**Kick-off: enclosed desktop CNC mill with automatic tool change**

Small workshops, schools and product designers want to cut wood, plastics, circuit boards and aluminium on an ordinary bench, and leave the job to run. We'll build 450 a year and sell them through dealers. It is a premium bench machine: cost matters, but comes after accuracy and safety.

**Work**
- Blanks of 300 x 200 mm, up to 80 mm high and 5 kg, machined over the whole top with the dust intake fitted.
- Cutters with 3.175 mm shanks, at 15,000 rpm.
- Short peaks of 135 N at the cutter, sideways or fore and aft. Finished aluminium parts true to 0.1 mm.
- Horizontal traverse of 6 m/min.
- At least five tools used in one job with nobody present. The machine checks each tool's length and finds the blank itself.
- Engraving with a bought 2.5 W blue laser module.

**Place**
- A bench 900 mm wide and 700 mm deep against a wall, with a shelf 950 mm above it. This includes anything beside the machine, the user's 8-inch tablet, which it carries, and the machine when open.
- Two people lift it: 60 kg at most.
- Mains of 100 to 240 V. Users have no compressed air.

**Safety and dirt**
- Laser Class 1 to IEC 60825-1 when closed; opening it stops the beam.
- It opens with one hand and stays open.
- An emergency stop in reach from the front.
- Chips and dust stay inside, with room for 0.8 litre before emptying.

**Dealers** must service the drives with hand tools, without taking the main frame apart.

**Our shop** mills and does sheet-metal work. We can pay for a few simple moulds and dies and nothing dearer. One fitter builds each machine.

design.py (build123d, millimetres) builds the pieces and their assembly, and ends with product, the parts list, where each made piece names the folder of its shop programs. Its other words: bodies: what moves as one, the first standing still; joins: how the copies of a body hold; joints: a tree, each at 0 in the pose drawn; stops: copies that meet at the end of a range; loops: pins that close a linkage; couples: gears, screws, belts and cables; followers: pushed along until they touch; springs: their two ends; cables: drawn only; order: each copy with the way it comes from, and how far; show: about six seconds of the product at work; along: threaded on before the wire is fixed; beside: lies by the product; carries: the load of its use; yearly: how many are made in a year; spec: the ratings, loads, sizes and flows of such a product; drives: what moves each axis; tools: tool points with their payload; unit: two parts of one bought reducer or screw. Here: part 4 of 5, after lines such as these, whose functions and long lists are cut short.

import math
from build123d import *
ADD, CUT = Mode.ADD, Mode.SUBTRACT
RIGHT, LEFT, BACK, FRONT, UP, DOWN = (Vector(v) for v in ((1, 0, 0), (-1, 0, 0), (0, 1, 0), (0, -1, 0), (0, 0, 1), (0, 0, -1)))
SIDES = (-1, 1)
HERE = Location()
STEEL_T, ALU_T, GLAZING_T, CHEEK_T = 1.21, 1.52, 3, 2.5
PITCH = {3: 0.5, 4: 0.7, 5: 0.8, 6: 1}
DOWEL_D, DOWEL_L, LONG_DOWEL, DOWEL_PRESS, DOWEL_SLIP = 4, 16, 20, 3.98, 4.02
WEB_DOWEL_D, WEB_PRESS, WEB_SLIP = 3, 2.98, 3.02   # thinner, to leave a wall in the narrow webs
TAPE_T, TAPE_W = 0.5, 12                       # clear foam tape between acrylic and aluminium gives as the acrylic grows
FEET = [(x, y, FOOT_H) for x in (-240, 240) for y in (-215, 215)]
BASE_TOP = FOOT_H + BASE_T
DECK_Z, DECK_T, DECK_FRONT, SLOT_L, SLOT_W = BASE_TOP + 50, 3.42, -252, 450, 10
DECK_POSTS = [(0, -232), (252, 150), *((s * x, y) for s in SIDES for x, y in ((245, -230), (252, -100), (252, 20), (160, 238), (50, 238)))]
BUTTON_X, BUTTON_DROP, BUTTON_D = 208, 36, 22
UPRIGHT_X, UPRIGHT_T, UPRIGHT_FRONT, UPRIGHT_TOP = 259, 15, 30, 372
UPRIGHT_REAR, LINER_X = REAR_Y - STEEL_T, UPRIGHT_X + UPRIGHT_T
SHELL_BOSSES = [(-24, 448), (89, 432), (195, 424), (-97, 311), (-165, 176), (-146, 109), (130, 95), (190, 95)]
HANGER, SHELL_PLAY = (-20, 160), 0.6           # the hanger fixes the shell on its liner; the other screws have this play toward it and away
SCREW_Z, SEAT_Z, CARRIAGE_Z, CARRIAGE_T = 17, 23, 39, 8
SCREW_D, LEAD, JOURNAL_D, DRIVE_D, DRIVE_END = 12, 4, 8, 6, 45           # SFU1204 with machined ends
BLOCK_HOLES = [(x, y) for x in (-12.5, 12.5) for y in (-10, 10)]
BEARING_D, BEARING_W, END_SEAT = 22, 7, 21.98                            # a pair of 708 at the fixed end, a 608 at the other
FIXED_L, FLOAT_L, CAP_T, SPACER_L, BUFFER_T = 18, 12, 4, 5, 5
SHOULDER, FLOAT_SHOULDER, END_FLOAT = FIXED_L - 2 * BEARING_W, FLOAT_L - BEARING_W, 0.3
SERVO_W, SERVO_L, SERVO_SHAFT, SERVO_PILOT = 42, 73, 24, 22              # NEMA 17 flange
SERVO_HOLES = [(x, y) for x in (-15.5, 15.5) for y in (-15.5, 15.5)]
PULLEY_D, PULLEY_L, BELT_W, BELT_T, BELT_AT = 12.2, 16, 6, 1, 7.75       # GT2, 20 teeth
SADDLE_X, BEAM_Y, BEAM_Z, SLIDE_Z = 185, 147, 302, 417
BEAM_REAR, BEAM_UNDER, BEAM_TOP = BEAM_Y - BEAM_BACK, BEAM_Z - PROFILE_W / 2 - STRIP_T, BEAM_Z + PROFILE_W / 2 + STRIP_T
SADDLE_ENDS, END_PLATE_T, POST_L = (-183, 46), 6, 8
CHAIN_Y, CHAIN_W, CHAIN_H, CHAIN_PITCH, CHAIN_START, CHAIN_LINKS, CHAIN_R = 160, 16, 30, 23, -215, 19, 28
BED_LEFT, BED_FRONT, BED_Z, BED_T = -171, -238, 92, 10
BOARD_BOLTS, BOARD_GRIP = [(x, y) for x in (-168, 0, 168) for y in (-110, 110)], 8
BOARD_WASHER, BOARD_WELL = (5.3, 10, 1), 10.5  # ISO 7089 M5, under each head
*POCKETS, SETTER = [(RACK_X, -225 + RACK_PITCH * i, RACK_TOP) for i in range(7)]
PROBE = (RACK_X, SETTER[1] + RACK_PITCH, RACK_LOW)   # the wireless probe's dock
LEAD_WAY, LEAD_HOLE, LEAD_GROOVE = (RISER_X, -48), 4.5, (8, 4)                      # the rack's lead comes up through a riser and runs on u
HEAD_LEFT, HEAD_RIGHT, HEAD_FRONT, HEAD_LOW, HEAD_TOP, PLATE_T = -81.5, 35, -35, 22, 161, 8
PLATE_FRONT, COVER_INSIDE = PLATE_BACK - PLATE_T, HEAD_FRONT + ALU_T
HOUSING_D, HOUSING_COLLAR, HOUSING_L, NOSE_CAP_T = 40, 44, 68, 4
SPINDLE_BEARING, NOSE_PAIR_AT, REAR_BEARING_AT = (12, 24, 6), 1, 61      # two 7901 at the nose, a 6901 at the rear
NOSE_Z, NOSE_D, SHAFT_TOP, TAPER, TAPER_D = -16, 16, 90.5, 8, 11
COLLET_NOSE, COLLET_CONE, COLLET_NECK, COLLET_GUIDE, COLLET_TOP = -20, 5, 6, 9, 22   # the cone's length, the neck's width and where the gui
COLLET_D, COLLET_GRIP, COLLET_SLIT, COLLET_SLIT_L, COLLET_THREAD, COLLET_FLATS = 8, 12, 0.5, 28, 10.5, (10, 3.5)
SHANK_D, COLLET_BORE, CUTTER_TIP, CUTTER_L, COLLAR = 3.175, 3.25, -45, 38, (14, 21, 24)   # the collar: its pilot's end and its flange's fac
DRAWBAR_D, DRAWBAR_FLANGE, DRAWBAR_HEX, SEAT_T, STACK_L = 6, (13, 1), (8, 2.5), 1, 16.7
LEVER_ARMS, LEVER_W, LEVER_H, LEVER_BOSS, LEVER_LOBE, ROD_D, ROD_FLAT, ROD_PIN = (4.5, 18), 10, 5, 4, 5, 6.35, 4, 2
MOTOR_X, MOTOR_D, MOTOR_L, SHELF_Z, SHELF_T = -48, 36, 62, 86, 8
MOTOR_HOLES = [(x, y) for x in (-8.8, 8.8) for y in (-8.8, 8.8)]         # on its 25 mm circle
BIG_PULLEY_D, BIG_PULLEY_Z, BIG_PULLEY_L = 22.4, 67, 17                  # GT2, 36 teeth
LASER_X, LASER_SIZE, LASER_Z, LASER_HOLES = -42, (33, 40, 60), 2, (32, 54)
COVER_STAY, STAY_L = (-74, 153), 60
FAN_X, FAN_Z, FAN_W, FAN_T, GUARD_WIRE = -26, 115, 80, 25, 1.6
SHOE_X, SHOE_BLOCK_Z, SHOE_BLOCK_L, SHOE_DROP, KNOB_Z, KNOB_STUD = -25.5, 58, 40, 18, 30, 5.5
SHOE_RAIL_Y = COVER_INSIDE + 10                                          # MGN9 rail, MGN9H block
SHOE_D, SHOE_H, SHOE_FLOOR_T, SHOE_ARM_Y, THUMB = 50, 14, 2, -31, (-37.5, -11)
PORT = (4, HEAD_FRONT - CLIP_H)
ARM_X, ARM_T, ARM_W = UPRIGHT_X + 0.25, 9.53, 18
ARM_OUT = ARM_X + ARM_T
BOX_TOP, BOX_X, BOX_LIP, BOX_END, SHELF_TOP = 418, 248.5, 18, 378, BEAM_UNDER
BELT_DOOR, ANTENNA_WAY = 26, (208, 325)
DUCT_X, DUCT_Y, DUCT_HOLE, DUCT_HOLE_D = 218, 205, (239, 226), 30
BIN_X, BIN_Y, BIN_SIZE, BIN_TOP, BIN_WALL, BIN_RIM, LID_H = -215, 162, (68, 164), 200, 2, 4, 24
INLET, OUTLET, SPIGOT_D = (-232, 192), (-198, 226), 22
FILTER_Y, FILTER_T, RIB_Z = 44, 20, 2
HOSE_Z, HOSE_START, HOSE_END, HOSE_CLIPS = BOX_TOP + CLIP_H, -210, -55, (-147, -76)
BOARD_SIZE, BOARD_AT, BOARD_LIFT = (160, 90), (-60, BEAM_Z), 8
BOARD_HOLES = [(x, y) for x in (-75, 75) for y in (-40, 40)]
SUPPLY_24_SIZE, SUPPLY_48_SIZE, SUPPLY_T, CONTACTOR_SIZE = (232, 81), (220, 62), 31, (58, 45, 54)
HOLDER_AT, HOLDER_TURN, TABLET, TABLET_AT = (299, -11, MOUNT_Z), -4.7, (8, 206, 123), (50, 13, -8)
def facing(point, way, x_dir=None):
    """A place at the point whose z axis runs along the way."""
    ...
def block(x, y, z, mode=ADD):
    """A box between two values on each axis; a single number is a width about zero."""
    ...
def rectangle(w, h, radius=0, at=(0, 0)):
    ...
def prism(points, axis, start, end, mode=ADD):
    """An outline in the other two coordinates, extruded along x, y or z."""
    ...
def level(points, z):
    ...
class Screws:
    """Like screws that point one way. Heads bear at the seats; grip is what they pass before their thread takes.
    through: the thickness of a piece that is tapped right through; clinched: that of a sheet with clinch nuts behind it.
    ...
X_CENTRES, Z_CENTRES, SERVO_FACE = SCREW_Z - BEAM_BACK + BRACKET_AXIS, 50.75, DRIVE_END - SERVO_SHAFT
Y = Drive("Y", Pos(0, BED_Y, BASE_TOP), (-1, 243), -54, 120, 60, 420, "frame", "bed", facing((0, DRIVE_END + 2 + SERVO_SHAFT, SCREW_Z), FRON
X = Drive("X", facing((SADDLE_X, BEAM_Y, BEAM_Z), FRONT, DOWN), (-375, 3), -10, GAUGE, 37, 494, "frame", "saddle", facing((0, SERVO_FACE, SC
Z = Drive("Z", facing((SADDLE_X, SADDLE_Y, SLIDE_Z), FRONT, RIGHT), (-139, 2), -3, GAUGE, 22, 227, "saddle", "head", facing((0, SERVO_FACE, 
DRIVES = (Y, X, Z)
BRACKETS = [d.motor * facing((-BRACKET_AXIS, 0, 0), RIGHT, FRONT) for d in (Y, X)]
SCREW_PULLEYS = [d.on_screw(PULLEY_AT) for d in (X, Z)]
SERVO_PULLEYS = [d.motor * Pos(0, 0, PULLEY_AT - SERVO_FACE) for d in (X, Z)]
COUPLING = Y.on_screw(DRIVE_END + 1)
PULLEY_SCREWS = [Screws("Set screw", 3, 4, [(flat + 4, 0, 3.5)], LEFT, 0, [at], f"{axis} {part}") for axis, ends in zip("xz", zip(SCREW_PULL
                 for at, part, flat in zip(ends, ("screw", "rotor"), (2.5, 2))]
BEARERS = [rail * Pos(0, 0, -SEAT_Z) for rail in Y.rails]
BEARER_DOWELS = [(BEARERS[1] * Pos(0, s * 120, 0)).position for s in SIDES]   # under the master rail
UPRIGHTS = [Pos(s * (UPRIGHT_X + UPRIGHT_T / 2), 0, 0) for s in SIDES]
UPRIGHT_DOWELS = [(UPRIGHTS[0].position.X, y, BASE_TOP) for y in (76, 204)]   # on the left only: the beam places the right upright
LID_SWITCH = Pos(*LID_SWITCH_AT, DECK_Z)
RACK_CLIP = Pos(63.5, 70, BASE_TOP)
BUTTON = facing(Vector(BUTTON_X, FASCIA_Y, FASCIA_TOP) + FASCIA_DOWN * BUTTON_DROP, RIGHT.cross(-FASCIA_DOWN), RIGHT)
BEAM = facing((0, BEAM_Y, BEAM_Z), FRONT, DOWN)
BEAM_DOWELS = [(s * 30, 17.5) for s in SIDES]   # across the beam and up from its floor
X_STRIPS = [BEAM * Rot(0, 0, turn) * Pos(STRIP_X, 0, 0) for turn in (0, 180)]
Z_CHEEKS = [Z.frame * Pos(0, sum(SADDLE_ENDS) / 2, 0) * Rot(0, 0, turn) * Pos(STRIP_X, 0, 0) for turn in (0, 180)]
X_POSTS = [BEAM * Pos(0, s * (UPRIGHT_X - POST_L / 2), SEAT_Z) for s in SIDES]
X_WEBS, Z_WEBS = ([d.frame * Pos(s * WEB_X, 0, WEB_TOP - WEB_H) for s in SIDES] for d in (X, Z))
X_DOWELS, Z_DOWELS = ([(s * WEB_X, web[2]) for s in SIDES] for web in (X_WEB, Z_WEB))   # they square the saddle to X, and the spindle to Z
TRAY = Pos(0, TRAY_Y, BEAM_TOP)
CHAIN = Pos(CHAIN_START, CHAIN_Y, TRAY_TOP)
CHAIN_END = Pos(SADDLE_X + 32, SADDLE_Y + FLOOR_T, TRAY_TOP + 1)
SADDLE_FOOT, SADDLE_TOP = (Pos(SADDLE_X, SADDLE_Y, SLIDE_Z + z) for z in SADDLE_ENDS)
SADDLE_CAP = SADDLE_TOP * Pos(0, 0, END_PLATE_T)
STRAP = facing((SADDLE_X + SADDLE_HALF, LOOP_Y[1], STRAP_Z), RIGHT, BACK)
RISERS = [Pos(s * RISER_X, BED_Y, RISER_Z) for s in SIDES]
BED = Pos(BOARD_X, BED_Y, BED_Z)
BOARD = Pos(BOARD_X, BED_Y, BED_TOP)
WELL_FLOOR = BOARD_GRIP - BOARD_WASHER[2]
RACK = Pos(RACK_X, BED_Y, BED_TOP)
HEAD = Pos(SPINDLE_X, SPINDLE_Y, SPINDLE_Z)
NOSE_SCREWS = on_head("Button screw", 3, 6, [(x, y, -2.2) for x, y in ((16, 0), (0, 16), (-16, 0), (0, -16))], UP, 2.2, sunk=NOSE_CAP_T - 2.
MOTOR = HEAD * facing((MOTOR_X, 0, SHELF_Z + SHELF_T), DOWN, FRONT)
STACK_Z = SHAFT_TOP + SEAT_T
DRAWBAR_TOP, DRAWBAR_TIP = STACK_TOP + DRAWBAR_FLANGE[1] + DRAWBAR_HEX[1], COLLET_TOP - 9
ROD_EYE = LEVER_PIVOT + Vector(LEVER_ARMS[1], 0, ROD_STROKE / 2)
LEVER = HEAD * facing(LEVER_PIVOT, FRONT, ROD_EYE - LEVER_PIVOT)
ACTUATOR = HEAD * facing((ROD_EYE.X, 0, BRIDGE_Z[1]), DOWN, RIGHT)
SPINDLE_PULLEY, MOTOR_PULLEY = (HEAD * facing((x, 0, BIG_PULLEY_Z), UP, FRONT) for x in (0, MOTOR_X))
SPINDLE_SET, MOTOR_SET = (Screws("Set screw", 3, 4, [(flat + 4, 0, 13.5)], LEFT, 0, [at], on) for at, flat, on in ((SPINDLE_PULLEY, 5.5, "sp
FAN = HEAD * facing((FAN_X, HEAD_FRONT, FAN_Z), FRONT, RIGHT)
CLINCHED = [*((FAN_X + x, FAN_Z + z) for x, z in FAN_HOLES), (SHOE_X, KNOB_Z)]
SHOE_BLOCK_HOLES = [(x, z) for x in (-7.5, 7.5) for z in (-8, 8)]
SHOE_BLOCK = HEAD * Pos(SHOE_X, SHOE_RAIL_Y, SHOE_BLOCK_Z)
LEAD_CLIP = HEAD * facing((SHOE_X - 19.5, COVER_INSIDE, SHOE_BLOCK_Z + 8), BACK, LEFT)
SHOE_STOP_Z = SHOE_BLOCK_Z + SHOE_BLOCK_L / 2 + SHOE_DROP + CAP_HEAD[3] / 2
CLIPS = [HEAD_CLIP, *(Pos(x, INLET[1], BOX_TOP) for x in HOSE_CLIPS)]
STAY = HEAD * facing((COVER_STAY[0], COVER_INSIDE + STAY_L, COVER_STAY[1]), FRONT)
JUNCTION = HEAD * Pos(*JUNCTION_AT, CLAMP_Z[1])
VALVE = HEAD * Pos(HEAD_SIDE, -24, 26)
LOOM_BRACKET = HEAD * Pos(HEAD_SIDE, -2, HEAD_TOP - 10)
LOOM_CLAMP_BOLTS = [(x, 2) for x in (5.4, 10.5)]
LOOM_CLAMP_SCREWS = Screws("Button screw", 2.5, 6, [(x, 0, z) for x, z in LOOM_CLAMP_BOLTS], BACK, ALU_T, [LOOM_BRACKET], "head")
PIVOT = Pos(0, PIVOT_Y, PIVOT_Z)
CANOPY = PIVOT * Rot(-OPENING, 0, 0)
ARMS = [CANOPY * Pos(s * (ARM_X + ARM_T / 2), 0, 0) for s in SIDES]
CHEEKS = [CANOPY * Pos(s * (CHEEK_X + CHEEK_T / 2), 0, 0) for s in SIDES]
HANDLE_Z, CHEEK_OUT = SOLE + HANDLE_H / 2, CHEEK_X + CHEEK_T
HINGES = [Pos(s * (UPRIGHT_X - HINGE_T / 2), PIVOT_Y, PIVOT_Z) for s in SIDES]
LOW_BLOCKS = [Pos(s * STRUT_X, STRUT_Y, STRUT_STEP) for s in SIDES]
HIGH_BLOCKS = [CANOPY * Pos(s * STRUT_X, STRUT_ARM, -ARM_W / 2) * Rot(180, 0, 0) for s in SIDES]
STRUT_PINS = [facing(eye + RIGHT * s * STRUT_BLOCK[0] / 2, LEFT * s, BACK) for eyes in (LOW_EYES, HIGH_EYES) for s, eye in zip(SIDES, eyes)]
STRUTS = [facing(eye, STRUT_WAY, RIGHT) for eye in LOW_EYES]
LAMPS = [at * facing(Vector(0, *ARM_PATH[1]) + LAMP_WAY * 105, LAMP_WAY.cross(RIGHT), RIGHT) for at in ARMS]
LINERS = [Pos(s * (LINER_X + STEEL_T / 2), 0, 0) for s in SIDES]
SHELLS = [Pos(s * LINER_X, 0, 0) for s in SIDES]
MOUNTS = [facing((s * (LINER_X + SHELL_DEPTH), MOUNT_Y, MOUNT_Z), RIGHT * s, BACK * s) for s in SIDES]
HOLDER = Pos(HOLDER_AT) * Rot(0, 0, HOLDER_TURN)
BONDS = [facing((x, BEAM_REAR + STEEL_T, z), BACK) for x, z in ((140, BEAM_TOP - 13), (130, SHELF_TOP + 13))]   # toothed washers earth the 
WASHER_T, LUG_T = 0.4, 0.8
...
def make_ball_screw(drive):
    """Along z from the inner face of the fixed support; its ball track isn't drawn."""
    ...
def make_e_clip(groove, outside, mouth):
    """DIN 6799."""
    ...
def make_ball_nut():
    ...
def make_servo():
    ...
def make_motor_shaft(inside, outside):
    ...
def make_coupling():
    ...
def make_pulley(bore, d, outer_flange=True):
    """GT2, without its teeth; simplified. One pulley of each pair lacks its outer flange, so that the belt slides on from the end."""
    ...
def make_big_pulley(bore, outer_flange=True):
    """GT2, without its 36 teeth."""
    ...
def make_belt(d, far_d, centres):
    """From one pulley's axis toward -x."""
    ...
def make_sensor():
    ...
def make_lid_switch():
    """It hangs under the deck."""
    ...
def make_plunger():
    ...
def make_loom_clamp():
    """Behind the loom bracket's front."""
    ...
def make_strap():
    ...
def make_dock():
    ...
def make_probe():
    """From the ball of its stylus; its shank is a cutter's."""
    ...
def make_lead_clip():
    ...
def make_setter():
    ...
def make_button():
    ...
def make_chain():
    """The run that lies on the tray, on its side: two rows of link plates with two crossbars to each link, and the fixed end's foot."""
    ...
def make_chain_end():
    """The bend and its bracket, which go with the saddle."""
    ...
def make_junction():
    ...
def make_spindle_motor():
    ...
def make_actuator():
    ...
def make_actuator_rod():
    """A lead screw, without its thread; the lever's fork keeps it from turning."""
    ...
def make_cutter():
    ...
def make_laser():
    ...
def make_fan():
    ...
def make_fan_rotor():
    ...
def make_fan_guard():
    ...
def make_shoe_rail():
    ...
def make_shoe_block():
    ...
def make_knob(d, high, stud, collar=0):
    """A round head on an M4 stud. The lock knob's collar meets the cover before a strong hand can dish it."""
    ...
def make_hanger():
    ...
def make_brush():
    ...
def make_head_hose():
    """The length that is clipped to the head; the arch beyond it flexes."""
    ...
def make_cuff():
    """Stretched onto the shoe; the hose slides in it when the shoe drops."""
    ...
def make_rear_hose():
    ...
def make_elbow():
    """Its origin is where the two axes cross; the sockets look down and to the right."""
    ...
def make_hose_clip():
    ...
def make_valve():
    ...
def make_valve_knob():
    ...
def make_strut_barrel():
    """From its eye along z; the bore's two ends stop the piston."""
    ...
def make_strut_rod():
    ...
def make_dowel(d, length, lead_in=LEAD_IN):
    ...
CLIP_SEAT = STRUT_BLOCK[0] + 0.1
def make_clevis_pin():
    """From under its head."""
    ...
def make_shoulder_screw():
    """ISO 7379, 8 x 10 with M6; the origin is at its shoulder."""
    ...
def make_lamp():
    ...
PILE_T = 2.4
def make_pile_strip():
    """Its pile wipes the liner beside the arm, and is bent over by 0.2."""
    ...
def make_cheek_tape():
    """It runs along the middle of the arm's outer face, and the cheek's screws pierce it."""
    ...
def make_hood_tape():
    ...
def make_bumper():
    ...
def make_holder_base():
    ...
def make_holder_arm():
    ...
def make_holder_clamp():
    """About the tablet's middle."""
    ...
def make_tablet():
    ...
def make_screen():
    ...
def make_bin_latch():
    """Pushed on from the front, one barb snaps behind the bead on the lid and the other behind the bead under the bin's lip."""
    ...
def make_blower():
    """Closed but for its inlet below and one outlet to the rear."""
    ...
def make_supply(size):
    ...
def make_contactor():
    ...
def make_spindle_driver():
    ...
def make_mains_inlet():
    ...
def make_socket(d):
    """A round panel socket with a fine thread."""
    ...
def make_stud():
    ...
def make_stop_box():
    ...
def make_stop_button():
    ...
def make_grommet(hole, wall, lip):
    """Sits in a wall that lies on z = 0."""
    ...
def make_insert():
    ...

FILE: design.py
def make_filter():
    """A pleated cartridge, without its pleats. Its foam frame is wedged into the rear end of the bin's lid, under the outlet;
    it is drawn as fitted, and pulls out from below once the bin is out."""
    roof = LID_H - BIN_WALL
    with BuildPart() as part:
        lid_room()
        prism([(FILTER_Y - 0.3, roof - FILTER_T), (BIN_SIZE[1], roof - FILTER_T), (BIN_SIZE[1], roof), (FILTER_Y, roof)], "x", -BIN_SIZE[0], BIN_SIZE[0], Mode.INTERSECT)
    return part.part


def make_o_ring(bore, cord):
    with BuildPart() as part:
        Torus((bore + cord) / 2, cord / 2)
    return part.part


def make_window_grommet(size, wall):
    """Sits in a window in a wall that lies on z = 0."""
    lip = 1.5
    window = lambda by: rectangle(size[0] + 2 * by, size[1] + 2 * by, size[2] + by)
    with BuildPart() as part:
        for by, start, end in ((lip, -lip, 0), (0, 0, wall), (lip, wall, wall + lip)):
            prism(window(by), "z", start, end)
        prism(window(-lip), "z", -lip, wall + lip, CUT)
    return part.part


def make_antenna():
    with BuildPart() as part:
        block((-9, 0), (-40, 0), 12)
    return part.part


# ---------------------------------------------------------------- assembly


def copies(places, piece):
    return [place * piece for place in places]


def screws(name):
    sets = [s for s in Screws.sets if s.name == name]
    return copies([place for s in sets for place in s.places], make_screw(sets[0].kind, sets[0].d, sets[0].length))


THRUST_BEARINGS = [d.on_screw(SHOULDER) for d in DRIVES]
END_BEARINGS = [d.on_screw(-d.length - FLOAT_SHOULDER - BEARING_W) for d in DRIVES]
NOSE_PAIR, REAR_BEARING = (HEAD * Pos(0, 0, z) for z in (NOSE_PAIR_AT, REAR_BEARING_AT))
WEB_PINS = [d.frame * Pos(x, y, CARRIAGE_Z + 1) for d, places in ((X, X_DOWELS), (Z, Z_DOWELS)) for x, y in places]
BEAM_PINS = [facing((s * (UPRIGHT_X - DOWEL_L / 2), BEAM_Y - z, BEAM_Z + x), RIGHT * s) for s in SIDES for x, z in BEAM_DOWELS]
SOCKETS = (STOP_SOCKET, AIR)

if __name__ == "__main__":
    assembly = Compound(children=[
        HERE * make_base_plate(),  # Base plate-1
        *copies([Pos(p) for p in FEET], make_foot()),  # Foot
        *copies(BEARERS, make_rail_bearer()),  # Rail bearer
        *copies([Pos(x, y, BASE_TOP) for x, y in DECK_POSTS], make_standoff(DECK_Z - BASE_TOP)),  # Deck post
        HERE * make_deck(),  # Deck-1
        HERE * make_fascia(),  # Fascia-1
        BUTTON * make_button(),  # Start button-1
        BUTTON * Pos(0, 0, -ALU_T - 3) * make_nut(BUTTON_D, 25, 3),  # Button nut-1
        Y.frame * make_y_carriage(),  # Y carriage-1
        *copies(RISERS, make_riser()),  # Riser
        Pos(*LEAD_WAY, BED_Z - LEAD_SLEEVE[2]) * make_ring(*LEAD_SLEEVE),  # Lead sleeve-1
        BED * make_bed_plate(),  # Bed plate-1
        BOARD * make_spoilboard(),  # Spoilboard-1
        *copies([BOARD * Pos(x, y, WELL_FLOOR) for x, y in BOARD_BOLTS], make_ring(*BOARD_WASHER)),  # Spoilboard washer
        RACK * make_tool_rack(),  # Tool rack-1
        *copies([Pos(p) for p in POCKETS], make_tool_pocket()),  # Tool pocket
        *copies([Pos(p) for p in POCKETS], make_pocket_sleeve()),  # Pocket sleeve
        Pos(SETTER) * make_setter(),  # Length setter-1
        Pos(PROBE) * make_dock(),  # Probe dock-1
        LID_SWITCH * make_lid_switch(),  # Lid switch-1
        LID_SWITCH * make_plunger(),  # Lid switch plunger-1

        *copies(Y.rails, make_rail(Y)),  # Y rail
        *copies(X.rails, make_rail(X)),  # X rail
        *copies(Z.rails, make_rail(Z)),  # Z rail
        *copies([at for d in DRIVES for at in d.blocks], make_rail_block()),  # Rail block
        Y.screw * make_ball_screw(Y),  # Y ball screw-1
        X.screw * make_ball_screw(X),  # X ball screw-1
        Z.screw * make_ball_screw(Z),  # Z ball screw-1
        Y.nut * make_ball_nut(),  # Y ball nut-1
        X.nut * make_ball_nut(),  # X ball nut-1
        Z.nut * make_ball_nut(),  # Z ball nut-1
        *copies([d.nut for d in DRIVES], make_nut_housing()),  # Nut housing
        *copies([d.fixed for d in DRIVES], make_fixed_support()),  # Fixed support
        *copies([d.floating for d in DRIVES], make_end_support()),  # End support
        *copies(THRUST_BEARINGS, make_ring(JOURNAL_D, 12.5, 2 * BEARING_W)),  # Thrust bearing inner
        *copies(THRUST_BEARINGS, make_ring(13.1, BEARING_D, 2 * BEARING_W)),  # Thrust bearing outer
        *copies(END_BEARINGS, make_ring(JOURNAL_D, 12.5, BEARING_W)),  # End bearing inner
        *copies(END_BEARINGS, make_ring(13.1, BEARING_D, BEARING_W)),  # End bearing outer
        *copies([d.on_screw(-d.length - FLOAT_L - END_FLOAT - 0.7) for d in DRIVES], make_e_clip(6, 12, 5.26)),  # Screw clip
        *copies([d.on_screw(FIXED_L) for d in DRIVES], make_bearing_cap()),  # Bearing cap
        *copies([d.on_screw(FIXED_L) for d in DRIVES], make_bearing_spacer()),  # Bearing spacer
        *copies([d.on_screw(FIXED_L + SPACER_L) for d in DRIVES], make_nut(JOURNAL_D, 13, 4)),  # Screw locknut
        *copies([d.on_screw(y) for d in DRIVES for y in (-d.length, -BUFFER_T)], make_buffer()),  # Buffer
        *copies([d.sensor for d in DRIVES], make_sensor()),  # Home switch
        *copies([d.motor for d in DRIVES], make_servo()),  # Servo
        *copies([d.motor for d in DRIVES], make_motor_shaft(39.9, SERVO_SHAFT)),  # Servo shaft
        *copies(BRACKETS, make_servo_bracket()),  # Servo bracket
        COUPLING * make_coupling(),  # Coupling-1
        SCREW_PULLEYS[0] * make_pulley(DRIVE_D, PULLEY_D, outer_flange=False),  # X screw pulley-1

        SCREW_PULLEYS[1] * make_pulley(DRIVE_D, BIG_PULLEY_D, outer_flange=False),  # Z screw pulley-1
        *copies(SERVO_PULLEYS, make_pulley(5, PULLEY_D)),  # Servo pulley
        SCREW_PULLEYS[0] * Pos(0, 0, BELT_AT) * make_belt(PULLEY_D, PULLEY_D, X_CENTRES),  # X belt-1
        SCREW_PULLEYS[1] * Pos(0, 0, BELT_AT) * make_belt(BIG_PULLEY_D, PULLEY_D, Z_CENTRES),  # Z belt-1

        UPRIGHTS[0] * make_left_upright(),  # Left upright-1
        UPRIGHTS[1] * make_right_upright(),  # Right upright-1
        *copies([Pos(p) * Pos(0, 0, -DOWEL_L / 2) for p in UPRIGHT_DOWELS + BEARER_DOWELS] + BEAM_PINS, make_dowel(DOWEL_D, DOWEL_L)),  # Frame dowel
        *copies(WEB_PINS, make_dowel(WEB_DOWEL_D, LONG_DOWEL)),  # Web dowel
        BEAM * make_beam(),  # Beam-1
        *copies(X_STRIPS, make_edge_strip()),  # Edge strip
        *copies(X_POSTS, make_cover_post()),  # Cover post
        BEAM * make_x_cover(),  # X cover-1
        *copies(X_POSTS, make_end_strip()),  # End strip
        facing((-UPRIGHT_X, 80, BEAM_Z), LEFT) * make_bumper(),  # Bumper-1
        X.frame * make_x_carriage(),  # X carriage-1
        *copies(X_WEBS, make_x_web()),  # X web
        TRAY * make_chain_tray(),  # Chain tray-1
        CHAIN * make_chain(),  # Drag chain-1
        CHAIN_END * make_chain_end(),  # Drag chain end-1
        Z.frame * make_saddle(),  # Saddle-1
        *copies(Z_CHEEKS, make_saddle_cheek()),  # Saddle cheek
        STRAP * make_strap(),  # Loom strap-1
        SADDLE_FOOT * make_saddle_foot(),  # Saddle foot-1
        SADDLE_TOP * make_saddle_top(),  # Saddle top-1
        SADDLE_TOP * Pos(*Z_LEAD, 0) * make_grommet(8, END_PLATE_T, 1.2),  # Saddle grommet-1
        SADDLE_CAP * make_saddle_cap(),  # Saddle cap-1
        Z.frame * make_z_cover(),  # Z cover-1
        Z.frame * make_cover_strip(),  # Cover strip-1
        Z.frame * make_z_carriage(),  # Z carriage-1
        *copies(Z_WEBS, make_z_web()),  # Z web

        HEAD * make_head_plate(),  # Head plate-1
        HEAD * make_spindle_clamp(),  # Spindle clamp-1
        HEAD * make_spindle_housing(),  # Spindle housing-1
        HEAD * make_nose_cap(),  # Nose cap-1
        NOSE_PAIR * make_ring(SPINDLE_BEARING[0], 15.8, 2 * SPINDLE_BEARING[2]),  # Nose bearing inner-1
        NOSE_PAIR * make_ring(16.4, SPINDLE_BEARING[1], 2 * SPINDLE_BEARING[2]),  # Nose bearing outer-1
        REAR_BEARING * make_ring(SPINDLE_BEARING[0], 15.8, SPINDLE_BEARING[2]),  # Spindle bearing inner-1
        REAR_BEARING * make_ring(16.4, *SPINDLE_BEARING[1:]),  # Spindle bearing outer-1
        REAR_BEARING * Pos(0, 0, -2) * make_ring(20, 23.6, 2),  # Preload spring-1
        HEAD * make_spindle_shaft(),  # Spindle shaft-1
        HEAD * make_spindle_sleeve(),  # Spindle sleeve-1
        SPINDLE_PULLEY * make_big_pulley(SPINDLE_BEARING[0], outer_flange=False),  # Spindle pulley-1
        SPINDLE_PULLEY * Pos(0, 0, BIG_PULLEY_L) * make_nut(SPINDLE_BEARING[0], 18, 6),  # Spindle locknut-1
        HEAD * Pos(0, 0, SHAFT_TOP) * make_ring(6.2, DRAWBAR_FLANGE[0], SEAT_T),  # Spring seat-1
        HEAD * Pos(0, 0, STACK_Z) * make_ring(6.2, 12.5, STACK_L),  # Disc spring stack-1
        HEAD * make_drawbar(),  # Drawbar-1
        HEAD * make_collet(),  # Collet-1
        HEAD * Pos(0, 0, CUTTER_TIP) * make_cutter(),  # Cutter-1
        HEAD * make_motor_shelf(),  # Motor shelf-1
        MOTOR * make_spindle_motor(),  # Spindle motor-1
        MOTOR * make_motor_shaft(49.9, SHELF_Z + SHELF_T - BIG_PULLEY_Z),  # Spindle motor shaft-1
        MOTOR_PULLEY * make_big_pulley(5),  # Motor pulley-1
        HEAD * Pos(0, 0, BIG_PULLEY_Z + 3) * make_belt(BIG_PULLEY_D, BIG_PULLEY_D, -MOTOR_X),  # Spindle belt-1
        HEAD * make_actuator_bridge(),  # Actuator bridge-1
        ACTUATOR * make_actuator(),  # Collet actuator-1
        ACTUATOR * make_actuator_rod(),  # Actuator rod-1
        HEAD * facing(ROD_EYE + FRONT * LEVER_W / 2, BACK) * make_dowel(ROD_PIN, LEVER_W, 0.3),  # Rod pin-1
        LEVER * make_release_lever(),  # Release lever-1
        LEVER * Pos(0, 0, -LONG_DOWEL / 2) * make_dowel(DOWEL_D, LONG_DOWEL),  # Lever pin-1
        HEAD * Pos(LASER_X, 0, LASER_Z) * make_laser(),  # Laser-1
        JUNCTION * make_junction(),  # Head junction-1
        HEAD * make_head_cover(),  # Head cover-1
        *copies([HEAD * facing((x, COVER_INSIDE, z), BACK) for x, z in CLINCHED], make_clinch_nut(4)),  # Clinch nut
        *copies([place for *_, place in SHEET_NUTS], make_clinch_nut(3)),  # Sheet nut
        STAY * make_standoff(STAY_L),  # Cover stay-1
        HEAD * facing((HEAD_RIGHT, *LOOM_ENTRY), RIGHT, BACK) * make_window_grommet(LOOM_WINDOW, ALU_T),  # Loom grommet-1
        FAN * make_fan(),  # Fan-1
        FAN * make_fan_rotor(),  # Fan rotor-1
        FAN * Pos(0, 0, FAN_T) * make_fan_guard(),  # Fan guard-1
        LOOM_BRACKET * make_loom_bracket(),  # Loom bracket-1
        LOOM_BRACKET * make_loom_clamp(),  # Loom clamp-1
        VALVE * make_valve(),  # Air valve-1
        VALVE * facing((5.5, -22, 0.5), FRONT) * make_valve_knob(),  # Air valve knob-1
        SHOE_BLOCK * make_shoe_block(),  # Shoe block-1
        *copies([LEAD_CLIP, RACK_CLIP], make_lead_clip()),  # Lead clip
        HEAD * facing((SHOE_X, SHOE_RAIL_Y - 6.5 - KNOB_STUD, KNOB_Z), FRONT) * make_knob(20, 12, KNOB_STUD, 6.5),  # Lock knob-1
        HEAD * Pos(SHOE_X, SHOE_RAIL_Y, 0) * make_shoe_rail(),  # Shoe rail-1
        HEAD * make_shoe_bracket(),  # Shoe bracket-1
        HEAD * make_dust_shoe(),  # Dust shoe-1
        HEAD * make_shoe_floor(),  # Shoe floor-1
        HEAD * Pos(0, 0, SHOE_LOW - SHOE_FLOOR_T) * make_brush(),  # Brush-1
        HEAD * facing((THUMB[0], SHOE_ARM_Y - 8, THUMB[1]), FRONT) * make_knob(11, 5, 16),  # Thumb screw-1
        HEAD * Pos(*PORT, -NOSE_CAP_T) * make_cuff(),  # Hose cuff-1
        HEAD * make_head_hose(),  # Head hose-1
        *copies(CLIPS, make_hose_clip()),  # Hose clip

        *copies(ARMS, make_canopy_arm()),  # Canopy arm
        CANOPY * make_handle(),  # Handle-1
        CANOPY * make_hood(),  # Hood-1
        CANOPY * make_hood_tape(),  # Hood tape-1
        *copies(CHEEKS, make_canopy_cheek()),  # Canopy cheek
        *copies([CANOPY * Pos(s * (ARM_OUT + TAPE_T / 2), 0, 0) for s in SIDES], make_cheek_tape()),  # Cheek tape
        *copies([CANOPY * Pos(s * (CHEEK_OUT + PILE_T / 2), 0, 0) for s in SIDES], make_pile_strip()),  # Pile strip
        CANOPY * make_front_seal(),  # Front seal-1
        *copies(ARMS, make_side_seal()),  # Side seal
        *copies(LAMPS, make_lamp()),  # Light strip
        *copies([at * facing((-ARM_T / 2, 0, 0), RIGHT) for at in ARMS], make_ring(8.04, 10, ARM_T)),  # Pivot bush
        *copies([PIVOT * facing((s * UPRIGHT_X, 0, 0), RIGHT * s) for s in SIDES], make_shoulder_screw()),  # Pivot screw
        *copies(HINGES, make_hinge_plate()),  # Hinge plate
        *copies(LOW_BLOCKS + HIGH_BLOCKS, make_strut_block()),  # Strut block
        *copies(STRUT_PINS, make_clevis_pin()),  # Strut pin
        *copies([at * Pos(0, 0, CLIP_SEAT) for at in STRUT_PINS], make_e_clip(4, 9, 3.34)),  # Strut clip
        *copies(STRUTS, make_strut_barrel()),  # Strut barrel
        *copies(STRUTS, make_strut_rod()),  # Strut rod

        *copies(LINERS, make_liner()),  # Liner
        SHELLS[0] * make_left_shell(),  # Left shell-1
        SHELLS[1] * make_right_shell(),  # Right shell-1
        *copies([facing((s * (LINER_X + STEEL_T), y, z), LEFT * s) for s in SIDES for y, z in [*SHELL_BOSSES, HANGER]], make_insert()),  # Insert
        facing((LINER_X, *HANGER), LEFT) * make_hanger(),  # Shoe hanger-1
        MOUNTS[0] * make_blanking_plate(),  # Blanking plate-1
        MOUNTS[1] * make_holder_base(),  # Holder base-1
        HOLDER * make_holder_arm(),  # Holder arm-1
        HOLDER * Pos(TABLET_AT) * make_holder_clamp(),  # Holder clamp-1
        HOLDER * Pos(TABLET_AT) * make_tablet(),  # Tablet-1
        HOLDER * Pos(TABLET_AT) * make_screen(),  # Tablet screen-1

        HERE * make_rear_wall(),  # Rear wall-1
        Pos(*DUCT_HOLE, DECK_Z) * make_grommet(DUCT_HOLE_D, DECK_T, 1.5),  # Deck grommet-1
        Pos(*DUCT_HOLE, SHELF_TOP - STEEL_T) * make_grommet(DUCT_HOLE_D, STEEL_T, 1.5),  # Duct grommet-1
        HERE * make_cable_duct(),  # Cable duct-1
        HERE * make_top_cover(),  # Top cover-1
        facing((CHAIN_ENTRY[0], BEAM_REAR, CHAIN_ENTRY[1]), BACK, RIGHT) * make_window_grommet(CHAIN_WINDOW, STEEL_T),  # Chain grommet-1
        *copies([Pos(x, y, BOX_TOP - STEEL_T) for x, y in LIGHT_WAYS], make_grommet(6, STEEL_T, 1.2)),  # Light grommet
        HERE * make_rear_cover(),  # Rear cover-1
        HATCH * make_service_hatch(),  # Service hatch-1
        BIN * make_dust_bin(),  # Dust bin-1
        BIN_LID * make_bin_lid(),  # Bin lid-1
        BIN_LID * make_bin_seal(),  # Bin seal-1
        BIN_LID * make_bin_latch(),  # Bin latch-1
        Pos(*INLET, SHELF_TOP) * make_inlet_tube(),  # Inlet tube-1
        Pos(*INLET, HOSE_Z) * make_elbow(),  # Elbow-1
        facing((HOSE_START, INLET[1], HOSE_Z), RIGHT) * make_rear_hose(),  # Rear hose-1
        BLOWER * make_blower(),  # Blower-1
        BLOWER * Pos(0, 0, 1) * make_o_ring(SPIGOT_D, 2),  # Blower seal-1
        BLOWER * make_exhaust_seal(),  # Exhaust seal-1
        BIN_LID * make_filter(),  # Filter-1
        *copies([CONTROLLER * Pos(x, y, -BOARD_LIFT) for x, y in BOARD_HOLES], make_standoff(BOARD_LIFT)),  # Board post
        CONTROLLER * make_controller_board(),  # Controller board-1
        SPINDLE_DRIVER * make_spindle_driver(),  # Spindle driver-1
        SUPPLY_48 * make_supply(SUPPLY_48_SIZE),  # Supply 48 V-1
        SUPPLY_24 * make_supply(SUPPLY_24_SIZE),  # Supply 24 V-1
        CONTACTOR * make_contactor(),  # Contactor-1
        MAINS * make_mains_inlet(),  # Mains inlet-1
        STOP_SOCKET * make_socket(12),  # Stop socket-1
        AIR * make_socket(12),  # Air inlet-1
        USB * make_socket(16),  # USB socket-1
        *copies([at * Pos(0, 0, -STEEL_T - 6) for at in SOCKETS], make_nut(12, 18, 6)),  # Socket nut
        USB * Pos(0, 0, -STEEL_T - 3) * make_nut(16, 19, 3),  # USB nut-1
        EARTH * Rot(180, 0, 0) * make_stud(),  # Earth stud-1
        EARTH * Pos(0, 0, -STEEL_T - 1.3) * make_ring(4.3, 8, 0.5),  # Earth washer-1
        EARTH * Pos(0, 0, -STEEL_T - 4.5) * make_nut(4, 7, 3.2),  # Earth nut-1
        EARTH * Pos(0, 0, -STEEL_T - 0.8) * make_ring(4.3, 9, 0.8),  # Earth lug-1
        *copies(BONDS, make_ring(3.2, 6, WASHER_T)),  # Bond washer
        BONDS[0] * Pos(0, 0, WASHER_T) * make_ring(3.2, 7, LUG_T),  # Bond lug-1
        ANTENNA * make_antenna(),  # Antenna-1
        Pos(-LINER_X, *ANTENNA_WAY) * Rot(0, -90, 0) * make_grommet(10, STEEL_T, 1.5),  # Antenna grommet-1
        STOP_BOX * make_stop_box(),  # Stop box-1
        STOP_BOX * make_stop_button(),  # Stop button-1
        SPARE_PROBE * make_probe(),  # Touch probe-1

        *screws("Button screw M2.5x6"),  # Button screw M2.5x6
        *screws("Button screw M3x4"),  # Button screw M3x4
        *screws("Button screw M3x5"),  # Button screw M3x5
        *screws("Button screw M3x6"),  # Button screw M3x6
        *screws("Button screw M3x8"),  # Button screw M3x8
        *screws("Button screw M3x10"),  # Button screw M3x10
        *screws("Button screw M3x35"),  # Button screw M3x35
        *screws("Button screw M4x6"),  # Button screw M4x6
        *screws("Button screw M4x8"),  # Button screw M4x8
        *screws("Button screw M4x10"),  # Button screw M4x10
        *screws("Button screw M4x20"),  # Button screw M4x20
        *screws("Button screw M4x35"),  # Button screw M4x35
        *screws("Cap screw M3x6"),  # Cap screw M3x6
        *screws("Cap screw M3x8"),  # Cap screw M3x8
        *screws("Cap screw M3x10"),  # Cap screw M3x10
        *screws("Cap screw M3x12"),  # Cap screw M3x12
        *screws("Cap screw M3x16"),  # Cap screw M3x16
        *screws("Cap screw M3x35"),  # Cap screw M3x35
        *screws("Cap screw M4x10"),  # Cap screw M4x10
        *screws("Cap screw M4x12"),  # Cap screw M4x12
        *screws("Cap screw M4x16"),  # Cap screw M4x16
        *screws("Cap screw M4x18"),  # Cap screw M4x18
        *screws("Cap screw M4x22"),  # Cap screw M4x22
        *screws("Cap screw M4x25"),  # Cap screw M4x25
        *screws("Cap screw M4x45"),  # Cap screw M4x45
        *screws("Cap screw M5x16"),  # Cap screw M5x16
        *screws("Cap screw M5x20"),  # Cap screw M5x20
        *screws("Cap screw M5x25"),  # Cap screw M5x25
        *screws("Cap screw M5x35"),  # Cap screw M5x35
        *screws("Cap screw M6x25"),  # Cap screw M6x25
        *screws("Set screw M3x4"),  # Set screw M3x4
        *screws("Tapping screw 2.9x9.5"),  # Tapping screw 2.9x9.5
    ])

# ---------------------------------------------------------------- product

SILVER, BLACK, STEEL, RUBBER = "#d4d6da anodised aluminium", "black paint", "stainless steel", "black rubber"
PAINT, GREY, TINT, DARK = "#cdd0d5 paint", "#6b7378 plastic", "#5d7684 clear", "black plastic"


def made(material, finish, *names):
    return {name: {"folder": name.lower().replace(" ", "_"), "material": material, "finish": finish} for name in names}


def bought(what, finish, grams, material="steel", **more):
    return {"bought": what, "finish": finish, "material": material, "grams": grams, **more}


def threads(points, d, depth, way=DOWN, male=False, pitch=None):
    return [{"male": male, "d": d, "pitch": pitch or PITCH[d], "from": list(p), "to": list(Vector(p) + way * depth)} for p in points]


def stud(d, length, pitch=None, z=0):
    return threads([(0, 0, z)], d, length, male=True, pitch=pitch)


def some(name, *numbers):
    return [f"{name}-{n}" for n in numbers]


def every(name, count):
    return some(name, *range(1, count + 1))


def one(*names):
    return [f"{name}-1" for name in names]


SERVO = "closed-loop servo, NEMA 17, 24 V 2.6 A, 0.32 N m at 1500 rpm, with driver and 4096-count encoder"
THRUST_PAIR = "angular-contact ball bearing 708 A, 8 x 22, matched back-to-back pair, preloaded and sealed"
SPINDLE_MOTOR = "brushless motor 48 V 200 W 15000 rpm, with Hall sensors and thermistor"
NOSE_PAIR_NAME = "angular-contact ball bearing 7901 A5, 12 x 24, matched back-to-back pair, preloaded and sealed"
ACTUATOR_NAME = "non-captive linear stepper actuator, NEMA 17 x 34, 24 V 1 A, 220 N, screw 6.35 with flatted and cross-drilled end"
LID_SWITCH_NAME, PROBE_NAME = "door interlock switch with plunger, two contacts with forced opening, 24 V 3 A", "wireless touch probe for 3.175 collets"
GAS_STRUT, HOLDER_NAME, FAN_NAME = "gas spring 15/6, 100 stroke, 100 N", "tablet holder with torque hinge 1.5 N m", "fan 80 x 25 with brushless motor, 24 V 2 W"
HOSE, STOP_NAME = "corrugated suction hose 22 mm", "emergency stop box, 2 NC contacts 24 V 3 A, latching"

pieces = {
    **made("aluminium 6061-T6", SILVER, "Base plate", "Rail bearer", "Y carriage", "Riser", "Bed plate", "Tool rack", "Nut housing", "Fixed support", "End support", "Bearing cap",
           "Servo bracket", "Left upright", "Right upright", "Edge strip", "Cover post", "Saddle cheek", "Saddle foot", "Saddle top", "Saddle cap", "Head plate", "Spindle clamp",
           "Motor shelf", "Actuator bridge", "Shoe bracket", "Canopy arm", "Hinge plate", "Strut block"),
    **made("aluminium 6061-T6", "#19191b anodised aluminium", "X carriage", "Z carriage", "X web", "Z web", "Nose cap"),
    **made("aluminium 6063-T6", "#19191b anodised aluminium", "Beam", "Saddle"),
    **made("aluminium 6063-T6", SILVER, "Handle", "Chain tray"),
    **made("aluminium 5052-H32", PAINT, "Fascia", "Liner", "Rear cover", "Service hatch"),
    **made("aluminium 5052-H32", SILVER, "Deck", "Head cover", "Loom bracket", "Blanking plate"),
    **made("stainless steel 304", STEEL, "Cover strip", "End strip"),
    **made("steel DC01", "#e4e5e9 paint", "Rear wall", "Cable duct", "Top cover"),
    **made("aluminium 6061-T6", BLACK, "X cover", "Z cover"),
    **made("stainless steel 303", STEEL, "Pocket sleeve", "Bearing spacer", "Spindle sleeve", "Spindle housing"),
    **made("alloy steel 42CrMo4", "steel", "Spindle shaft", "Collet", "Drawbar", "Release lever"),
    **made("acetal (POM)", DARK, "Tool pocket"),
    **made("MDF", "#7a6d63 MDF", "Spoilboard"),
    **made("ABS", PAINT, "Left shell", "Right shell"),
    **made("acrylic", TINT, "Hood", "Canopy cheek"),
    **made("acrylic", "clear", "Dust shoe", "Shoe floor"),
    **made("PC", "clear", "Dust bin", "Bin lid"),
    **made("PVC", GREY, "Inlet tube"),
    **made("foam", "black foam", "Front seal", "Side seal", "Bin seal", "Exhaust seal"),
    **made("rubber NBR", RUBBER, "Buffer"),
    **made("FR4", "green plastic", "Controller board"),
    **{s.name: {"bought": s.bought, "finish": STEEL} for s in Screws.sets},
    **{f"{d.name} rail": bought(f"profile rail MGN15 x {d.rail}", "steel", round(0.98 * d.rail)) for d in DRIVES},
    **{f"{d.name} ball screw": bought(f"ball screw SFU1204, {d.travel[1] - d.travel[0]} stroke", "steel", round(0.85 * d.length) + 25, threads=stud(JOURNAL_D, 7, 1, JOURNAL_END)) for d in DRIVES},
    **{f"{d.name} ball nut": bought(f"ball screw SFU1204, {d.travel[1] - d.travel[0]} stroke", "steel", 105) for d in DRIVES},
    "Rail block": bought("linear guide block MGN15C, with wipers", "steel", 59, threads=threads(level(BLOCK_HOLES, CARRIAGE_Z - SEAT_Z), 3, 4)),
    "Thrust bearing inner": bought(THRUST_PAIR, "steel", 8),
    "Thrust bearing outer": bought(THRUST_PAIR, "steel", 16),
    "End bearing inner": {"bought": "BEARING 608"},
    "End bearing outer": {"bought": "BEARING 608"},
    "Screw clip": {"bought": "DIN6799 6"},
    "Screw locknut": {"bought": "ISO4035 M8x1"},
    "Servo": bought(SERVO, "black paint", 620, threads=threads(level(SERVO_HOLES, 0), 3, 6)),
    "Servo shaft": bought(SERVO, "steel", 10),
    "Coupling": bought("clamp coupling 19 x 25, bores 5 and 6", "aluminium", 16, "aluminium"),
    "X screw pulley": bought("timing pulley GT2, 20 teeth, bore 6, one flange", "aluminium", 6, "aluminium", threads=threads([(8, 0, 3.5)], 3, 5, LEFT)),
    "Z screw pulley": bought("timing pulley GT2, 36 teeth, bore 6, one flange", "aluminium", 14, "aluminium", threads=threads([(8, 0, 3.5)], 3, 5, LEFT)),
    "Servo pulley": bought("timing pulley GT2, 20 teeth, bore 5", "aluminium", 6, "aluminium", threads=threads([(8, 0, 3.5)], 3, 5.5, LEFT)),
    "X belt": bought("timing belt GT2 166 x 6", RUBBER, 2, "rubber"),
    "Z belt": bought("timing belt GT2 158 x 6", RUBBER, 2, "rubber"),
    "Home switch": bought("inductive proximity switch 8 x 6 x 20, 24 V NPN, senses any metal 3 mm before its end", DARK, 5, "plastic"),
    "Lid switch": bought(LID_SWITCH_NAME, DARK, 14, "plastic", threads=threads([(s * 10, 9, 0) for s in SIDES], 3, 6)),
    "Lid switch plunger": bought(LID_SWITCH_NAME, DARK, 0.5, "plastic"),
    "Probe dock": bought("charging dock with radio receiver for a wireless touch probe, 24 V 0.05 A", DARK, 9, "plastic"),
    "Touch probe": bought(PROBE_NAME + ", with its own cell", STEEL, 18, "aluminium"),
    "Loom strap": bought("cable strap for three leads", DARK, 1, "plastic"),
    "Loom clamp": bought("cable clamp for three leads, tapped M2.5", DARK, 3, "plastic", threads=threads([(x, ALU_T, z) for x, z in LOOM_CLAMP_BOLTS], LOOM_CLAMP_SCREWS.d, 8, BACK, pitch=0.45)),
    "Cover stay": bought(f"hexagon spacer M3 x {STAY_L}, male-female", "zinc steel", 12, threads=stud(3, 6) + threads([(0, 0, STAY_L)], 3, 6)),
    "Pile strip": bought("self-adhesive woven pile strip 11 x 2.4", "#4a4846 felt", 4, "cloth"),
    "Cheek tape": bought(f"clear acrylic foam tape {TAPE_W} x {TAPE_T}, adhesive on both sides", "clear", 3.8, "foam"),
    "Hood tape": bought(f"clear acrylic foam tape {GLAZING_T} x {TAPE_T}, adhesive on both sides", "clear", 0.8, "foam"),
    "Spoilboard washer": {"bought": "ISO7089 M5", "finish": STEEL},
    "Lead clip": bought("cable saddle for 4 mm, tapped M3", DARK, 1, "plastic", threads=threads([(0, 0, 0)], 3, 6.5, UP)),
    "Foot": bought("rubber foot 30 x 20 with steel washer", RUBBER, 15, "rubber"),
    "Deck post": bought("hexagon spacer M3 x 50, male-female", "zinc steel", 10, threads=stud(3, 6) + threads([(0, 0, DECK_Z - BASE_TOP)], 3, 6)),

    "Board post": bought("hexagon spacer M3 x 8, male-female", "brass", 2, "brass", threads=stud(3, 6) + threads([(0, 0, BOARD_LIFT)], 3, 6)),
    "Start button": bought("push button 22 mm with ring light, 24 V 1 A", STEEL, 30, threads=stud(BUTTON_D, 18, 1)),
    "Button nut": bought("panel nut M22x1", STEEL, 4, threads=threads([(0, 0, 3)], BUTTON_D, 3, pitch=1)),
    "Length setter": bought("tool length setter, 24 V, 0.002 repeatability", STEEL, 40),
    "Bumper": {"bought": "FOOT 10x3"},
    "Drag chain": bought(f"drag chain 12 x 24, R {CHAIN_R}", "#232326 plastic", 110, "plastic"),
    "Drag chain end": bought("drag chain's moving end, with bracket", "#232326 plastic", 20, "plastic"),
    "Nose bearing inner": bought(NOSE_PAIR_NAME, "steel", 8),
    "Nose bearing outer": bought(NOSE_PAIR_NAME, "steel", 14),
    "Spindle bearing inner": {"bought": "BEARING 6901"},
    "Spindle bearing outer": {"bought": "BEARING 6901"},
    "Preload spring": bought("wave spring 20 x 23.6, free height 3, 40 N fitted", "blackened steel", 1),
    "Head junction": bought("plug-in distribution block, 20 poles, 48 V 8 A, keyed", DARK, 8, "plastic"),
    "Spindle locknut": {"bought": "ISO4035 M12x1"},
    "Spindle pulley": bought("timing pulley GT2, 36 teeth, bore 12, one flange", "aluminium", 12, "aluminium", threads=threads([(10, 0, 13.5)], 3, 4, LEFT)),
    "Motor pulley": bought("timing pulley GT2, 36 teeth, bore 5", "aluminium", 16, "aluminium", threads=threads([(10, 0, 13.5)], 3, 7.5, LEFT)),
    "Spindle belt": bought("timing belt GT2 168 x 6", RUBBER, 2, "rubber"),
    "Disc spring stack": bought("disc spring stack, 20 x DIN 2093 A 12.5 in series, free length 20, 500 N fitted, measured at no more than 670 N when pressed to 15.5", "blackened steel", 10),
    "Spring seat": bought("hardened washer 6.2 x 13 x 1", "blackened steel", 0.8),
    "Rod pin": {"bought": f"ISO2338 {ROD_PIN}x{LEVER_W}"},
    "Lever pin": {"bought": f"ISO2338 {DOWEL_D}x{LONG_DOWEL}"},
    "Cutter": bought("carbide end mill 3.175 x 38 with collar", "steel", 3.3),
    "Spindle motor": bought(SPINDLE_MOTOR, "black paint", 278, threads=threads(level(MOTOR_HOLES, 0), 3, 6)),
    "Spindle motor shaft": bought(SPINDLE_MOTOR, "steel", 12),
    "Collet actuator": bought(ACTUATOR_NAME, "black paint", 240, threads=threads(level(SERVO_HOLES, 0), 3, 6)),
    "Actuator rod": bought(ACTUATOR_NAME, "steel", 10),
    "Laser": bought("diode laser module 445 nm 2.5 W, 24 V 0.6 A", "aluminium", 150, "aluminium", threads=threads([(0, PLATE_FRONT, z - LASER_Z) for z in LASER_HOLES], 3, 7, FRONT)),
    "Clinch nut": {"bought": "CLINCH M4"},
    "Sheet nut": {"bought": "CLINCH M3"},
    "Loom grommet": bought("oval cable grommet for a 20 x 16 window", RUBBER, 0.9, "rubber"),
    "Chain grommet": bought("oval cable grommet for a 15 x 27 window", RUBBER, 1, "rubber"),
    "Lead sleeve": bought("silicone sleeving, bore 3, wall 0.8", RUBBER, 0.25, "silicone"),
    "Light grommet": bought("cable grommet 3.6 for a 6 hole", RUBBER, 0.15, "rubber"),
    "Fan": bought(FAN_NAME, DARK, 60, "plastic"),
    "Fan rotor": bought(FAN_NAME, DARK, 25, "plastic"),
    "Fan guard": bought("wire fan guard 80", "chrome", 16),
    "Air valve": bought("air flow control valve with nozzle, for 4 mm tube", "nickel", 25, "brass", threads=threads([(5.5, -22, 0.5)], 4, 5, BACK)),
    "Air valve knob": bought("air flow control valve with nozzle, for 4 mm tube", "#6f9fc8 plastic", 1, "plastic", threads=stud(4, 5)),
    "Shoe rail": bought("profile rail MGN9 x 122", "steel", 46, threads=threads([(0, -6.5, SHOE_STOP_Z)], 3, 6.5, BACK)),
    "Shoe block": bought("linear guide block MGN9H", "steel", 26, threads=threads([(x, -10, z) for x, z in SHOE_BLOCK_HOLES], 3, 3, BACK)),
    "Lock knob": bought("knurled knob 20 with a collar, stud M4 cut to 5.5", DARK, 7, threads=stud(4, KNOB_STUD)),
    "Thumb screw": bought("knurled thumb screw M4 x 16", STEEL, 5, threads=stud(4, 16)),
    "Brush": bought("ring brush 50, nylon bristles", "#c9c9c9 plastic", 4, "plastic"),
    "Hose cuff": bought("rubber hose cuff 22 mm", "#5c626b rubber", 7, "rubber"),
    "Head hose": bought(HOSE + ", 200 long", GREY, 18, "plastic", flexible=True),
    "Rear hose": bought(HOSE + ", 160 long", GREY, 14, "plastic", flexible=True),
    "Hose clip": bought("hose clip 22", "#e6e9ea plastic", 2, "plastic"),
    "Elbow": bought("rubber hose elbow 25 to 22", "#66727e rubber", 14, "rubber"),
    "Light strip": bought("COB light strip 24 V 2 W", "#f3f3dc plastic", 4, "plastic"),
    "Pivot bush": bought("plain polymer bush 8 x 10 x 9.5", DARK, 1, "plastic"),
    "Pivot screw": bought("shoulder screw ISO 7379 8 x 10, M6", STEEL, 11, threads=stud(6, 9.5)),
    "Strut pin": bought("clevis pin 5 x 16, grooved for a clip", STEEL, 3),
    "Strut clip": {"bought": "DIN6799 4"},
    "Strut barrel": bought(GAS_STRUT, "#dcdde0 paint", 75),
    "Strut rod": bought(GAS_STRUT, "chrome", 30),
    "Insert": {"bought": "INSERT M3x4"},
    "Shoe hanger": bought("hanger stud M3 x 5", STEEL, 3, threads=stud(3, 5)),
    "Holder base": bought(HOLDER_NAME, STEEL, 70),
    "Holder arm": bought(HOLDER_NAME, STEEL, 45),
    "Holder clamp": bought(HOLDER_NAME, DARK, 55, "plastic"),
    "Tablet": bought("8 inch tablet", "#f0f0ec plastic", 290, "plastic", prop=True),
    "Tablet screen": bought("8 inch tablet", "#38383c plastic", 25, "plastic", prop=True),
    "Bin latch": bought("clip-on box latch 44", "clear", 8, "plastic"),
    "Blower": bought("brushless suction blower 24 V 60 W", DARK, 170, "plastic"),
    "Blower seal": {"bought": "ORING 22x2"},
    "Filter": bought("pleated fine filter, class E11, in a foam frame 64 x 36 x 20", "#d8d8d0 foam", 6, "foam"),
    "Antenna": bought("self-adhesive Wi-Fi antenna 2.4 GHz, on a spacer for metal", DARK, 3, "plastic"),
    "Spindle driver": bought("brushless motor driver 48 V 8 A, with enable input", BLACK, 190, "aluminium"),
    "Supply 48 V": bought("slim enclosed power supply 100-240 V, 48 V 7.3 A, 350 W, with terminal cover", "aluminium", 680, "aluminium", threads=threads(level(SUPPLY_HOLES, 0), 4, 5.5, UP)),
    "Supply 24 V": bought("slim enclosed power supply 100-240 V, 24 V 20.9 A, 500 W, with terminal cover", "aluminium", 905, "aluminium", threads=threads(level(SUPPLY_HOLES, 0), 4, 5.5, UP)),
    "Contactor": bought("mini contactor, 3 poles 20 A up to 48 V DC, with mirror contact, coil 24 V 3 W", GREY, 225, "plastic"),
    "Mains inlet": bought("IEC C14 inlet 250 V with switch, 10 A fuse and insulating boot", DARK, 35, "plastic"),
    "Stop socket": bought("panel socket GX12, 4 poles, 24 V 3 A", "nickel", 9, "brass", threads=stud(12, 14, 1)),
    "Air inlet": bought("bulkhead push-in fitting M12 for 4 mm tube", "nickel", 12, "brass", threads=stud(12, 14, 1)),
    "USB socket": bought("panel socket USB-C 5 V, M16", DARK, 8, "plastic", threads=stud(16, 14, 1)),
    "Socket nut": {"bought": "ISO4035 M12x1"},
    "USB nut": bought("panel nut M16x1", "nickel", 3, "brass", threads=threads([(0, 0, 3)], 16, 3, pitch=1)),
    "Earth stud": {"bought": "STUD M4x10"},
    "Earth nut": {"bought": "ISO4032 M4"},
    "Earth washer": bought("toothed lock washer DIN 6798 A 4.3", "zinc steel", 0.14),
    "Duct grommet": bought("cable grommet 27 for a 30 hole", RUBBER, 1.2, "rubber"),
    "Deck grommet": bought("cable grommet 27 for a 30 hole, groove 3.5", RUBBER, 1.6, "rubber"),
    "Bond washer": bought("toothed lock washer DIN 6798 A 3.2", "zinc steel", 0.06),
    "Bond lug": bought("ring terminal M3", "tin", 0.2, "copper"),
    "Antenna grommet": bought("cable grommet 7 for a 10 hole", RUBBER, 0.45, "rubber"),
    "Saddle grommet": bought("cable grommet 5.6 for an 8 hole", RUBBER, 0.35, "rubber"),
    "Frame dowel": {"bought": f"ISO2338 {DOWEL_D}x{DOWEL_L}"},
    "Web dowel": {"bought": f"ISO2338 {WEB_DOWEL_D}x{LONG_DOWEL}"},
    "Earth lug": bought("ring terminal M4", "tin", 0.35, "copper"),
    "Stop box": bought(STOP_NAME, "#e6c01e plastic", 70, "plastic"),
    "Stop button": bought(STOP_NAME, "#c0281e plastic", 20, "plastic"),
}
pieces["Spindle shaft"]["threads"] = threads([(0, 0, SHAFT_TOP)], SPINDLE_BEARING[0], SHAFT_TOP - SHAFT_THREAD, male=True, pitch=1)
pieces["Drawbar"]["threads"] = threads([(0, 0, DRAWBAR_TIP)], 5, RELIEF_Z - DRAWBAR_TIP, UP, male=True)
pieces["Collet"]["threads"] = threads([(0, 0, COLLET_TOP - THREAD_MOUTH[1])], 5, COLLET_THREAD - THREAD_MOUTH[1])


def of_drive(drive, name, count=1):
    """The copies of a shared piece that belong to one axis."""
    first = DRIVES.index(drive) * count
    return some(name, *range(first + 1, first + count + 1))


def nuts_in(sheet):
    return [f"Sheet nut-{k}" for k, (name, *_) in enumerate(SHEET_NUTS, 1) if name == sheet]


def rings(d, which):
    return [*of_drive(d, f"Thrust bearing {which}"), *of_drive(d, f"End bearing {which}")]


def nut_side(d):
    return [*one(f"{d.name} carriage", f"{d.name} ball nut"), *of_drive(d, "Nut housing"), *of_drive(d, "Rail block", 4)]


def screw_side(d):
    return [f"{d.name} ball screw-1", *rings(d, "inner"), *of_drive(d, "Bearing spacer"), *of_drive(d, "Screw locknut"), *of_drive(d, "Screw clip")]


bodies = {
    "frame": [],
    "bed": [*nut_side(Y), *every("Riser", 2), *one("Lead sleeve", "Bed plate", "Spoilboard", "Tool rack", "Length setter", "Probe dock"), *every("Tool pocket", 6), *every("Pocket sleeve", 6),
            *every("Spoilboard washer", len(BOARD_BOLTS))],
    "y screw": [*screw_side(Y), "Coupling-1", "Servo shaft-1"],
    "saddle": [*nut_side(X), *every("X web", 2), *some("Web dowel", 1, 2), *every("Saddle cheek", 2), *every("Z rail", 2), *rings(Z, "outer"), *of_drive(Z, "Buffer", 2),
               *one("Saddle", "Saddle foot", "Saddle top", "Saddle cap", "Z cover", "Cover strip", "Z belt", "Drag chain end", "Saddle grommet", "Loom strap"),
               *(of_drive(Z, name)[0] for name in ("Fixed support", "End support", "Bearing cap", "Home switch", "Servo"))],
    "x screw": [*screw_side(X), "X screw pulley-1"],
    "x rotor": ["Servo shaft-2", "Servo pulley-1"],
    "z screw": [*screw_side(Z), "Z screw pulley-1"],
    "z rotor": ["Servo shaft-3", "Servo pulley-2"],
    "head": [*nut_side(Z), *every("Z web", 2), *some("Web dowel", 3, 4), *every("Clinch nut", 5), *nuts_in("Head cover"),
             *one("Head plate", "Spindle clamp", "Spindle housing", "Nose cap", "Motor shelf", "Spindle motor", "Spindle belt", "Actuator bridge", "Collet actuator", "Laser", "Head cover",
                  "Nose bearing outer", "Spindle bearing outer", "Lever pin", "Cover stay", "Loom clamp",
                  "Preload spring", "Head junction", "Loom grommet", "Lead clip", "Fan", "Fan guard", "Loom bracket", "Air valve", "Air valve knob", "Shoe block", "Lock knob", "Head hose", "Hose clip")],
    "spindle": one("Spindle shaft", "Nose bearing inner", "Spindle bearing inner", "Spindle sleeve", "Spindle pulley", "Spindle locknut", "Spring seat", "Disc spring stack"),
    "drawbar": one("Drawbar", "Collet", "Cutter"),
    "spindle rotor": one("Spindle motor shaft", "Motor pulley"),
    "release rod": one("Actuator rod", "Rod pin"),
    "release lever": one("Release lever"),
    "plunger": one("Lid switch plunger"),
    "fan rotor": one("Fan rotor"),
    "shoe": one("Shoe rail", "Shoe bracket", "Dust shoe", "Shoe floor", "Brush", "Thumb screw", "Hose cuff"),
    "canopy": [*one("Handle", "Hood", "Hood tape", "Front seal"), *some("Strut block", 3, 4), *some("Strut pin", 3, 4), *some("Strut clip", 3, 4),
               *(c for name in ("Canopy arm", "Cheek tape", "Canopy cheek", "Pile strip", "Side seal", "Light strip", "Pivot bush") for c in every(name, 2))],
    **{f"{side} strut {part}": [f"Strut {part}-{k}"] for k, side in ((1, "left"), (2, "right")) for part in ("barrel", "rod")},
    "holder": one("Holder arm", "Holder clamp", "Tablet", "Tablet screen"),
}
for screw_set in Screws.sets:
    bodies[screw_set.on] += screw_set.copies


def joint(name, kind, on, moves, at, axis, **more):
    return {"name": name, "type": kind, "on": on, "moves": moves, "at": list(at), "axis": list(axis), **more}


def put(what, way=UP, travel=60):
    return {"put": [what] if isinstance(what, str) else what, "from": list(way), "travel": travel}


def drive_in(*sets):
    """Each set of screws goes in along its own axis."""
    return [put(s.copies, Plane(s.places[0]).z_dir, s.length + s.sunk + 2) for s in sets]


def clinch(sheet):
    """Each nut is pressed in from behind the sheet."""
    return [put(f"Sheet nut-{k}", Plane(place).z_dir, 5) for k, (name, _, place) in enumerate(SHEET_NUTS, 1) if name == sheet]


def threaded_on(copy):
    """A belt is laid into its motor's pulley, and slid onto the other from the end that has no flange while the motor is slack in its slots."""
    return {"put": [copy], "in_place": "threaded"}


def group(name, steps, way=UP, travel=150):
    return [{"group": name, "steps": steps}, put("@" + name, way, travel)]


def bearing(name, k, way, travel):
    return put([f"{name} bearing inner-{k}", f"{name} bearing outer-{k}"], way, travel)


def rails_of(d):
    return [put(every(f"{d.name} rail", 2), d.up), *drive_in(d.rail_screws)]


def screw_of(d, ending):
    """The ball screw is built up with both supports on the bench."""
    far, k = d.length + 70, DRIVES.index(d) + 1
    part = lambda name: of_drive(d, name)
    steps = [put(one(f"{d.name} ball screw", f"{d.name} ball nut")), put(part("Nut housing"), d.along, far), *drive_in(d.nut_screws),
             put(of_drive(d, "Buffer", 2)[0], -d.along), put(part("End support"), -d.along), bearing("End", k, -d.along, 20), put(part("Screw clip"), -d.up, 30),
             put(of_drive(d, "Buffer", 2)[1], d.along), put(part("Fixed support"), d.along), bearing("Thrust", k, d.along, 50),
             put(part("Bearing spacer"), d.along), put(part("Screw locknut"), d.along), put(part("Bearing cap"), d.along), *drive_in(d.cap_screws), *ending]
    return [*group(f"{d.name} screw", steps, d.up, 80), *drive_in(d.support_screws), put(part("Home switch"), d.up), *drive_in(d.sensor_screw)]


def carriage_of(d):
    blocks = of_drive(d, "Rail block", 4)
    dowels = [] if d is Y else [put(every("Web dowel", 4)[2 * (d is Z):][:2], d.up, 30)]
    return [put(blocks[::2], -d.along, d.rail), put(blocks[1::2], d.along, d.rail), *group(f"{d.name} carriage", [put(f"{d.name} carriage-1"), *dowels], d.up, 60),
            *drive_in(d.block_screws, d.housing_screws)]


def servo_of(d, plate, way):
    k = DRIVES.index(d) + 1
    pulley = [put(f"Servo pulley-{k - 1}", d.along), *drive_in(PULLEY_SCREWS[2 * k - 3])] if d is not Y else []
    return group(f"{d.name} servo", [put(plate), put([f"Servo-{k}", f"Servo shaft-{k}"], -Plane(d.motor).z_dir), *drive_in(d.motor_screws), *pulley], way, 100)


spindle_steps = [
    put("Spindle shaft-1"), bearing("Nose", 1, UP, 100), put("Spindle sleeve-1", UP, 100), put("Spindle housing-1", UP, 100),
    put("Nose cap-1", DOWN), *drive_in(NOSE_SCREWS), put("Preload spring-1"), bearing("Spindle", 1, UP, 40), put("Spindle pulley-1"), put("Spindle locknut-1"), *drive_in(SPINDLE_SET),
    put("Collet-1", DOWN), *group("drawbar", [put("Drawbar-1"), put("Disc spring stack-1", DOWN, 110), put("Spring seat-1", DOWN, 110)], UP, 120)]
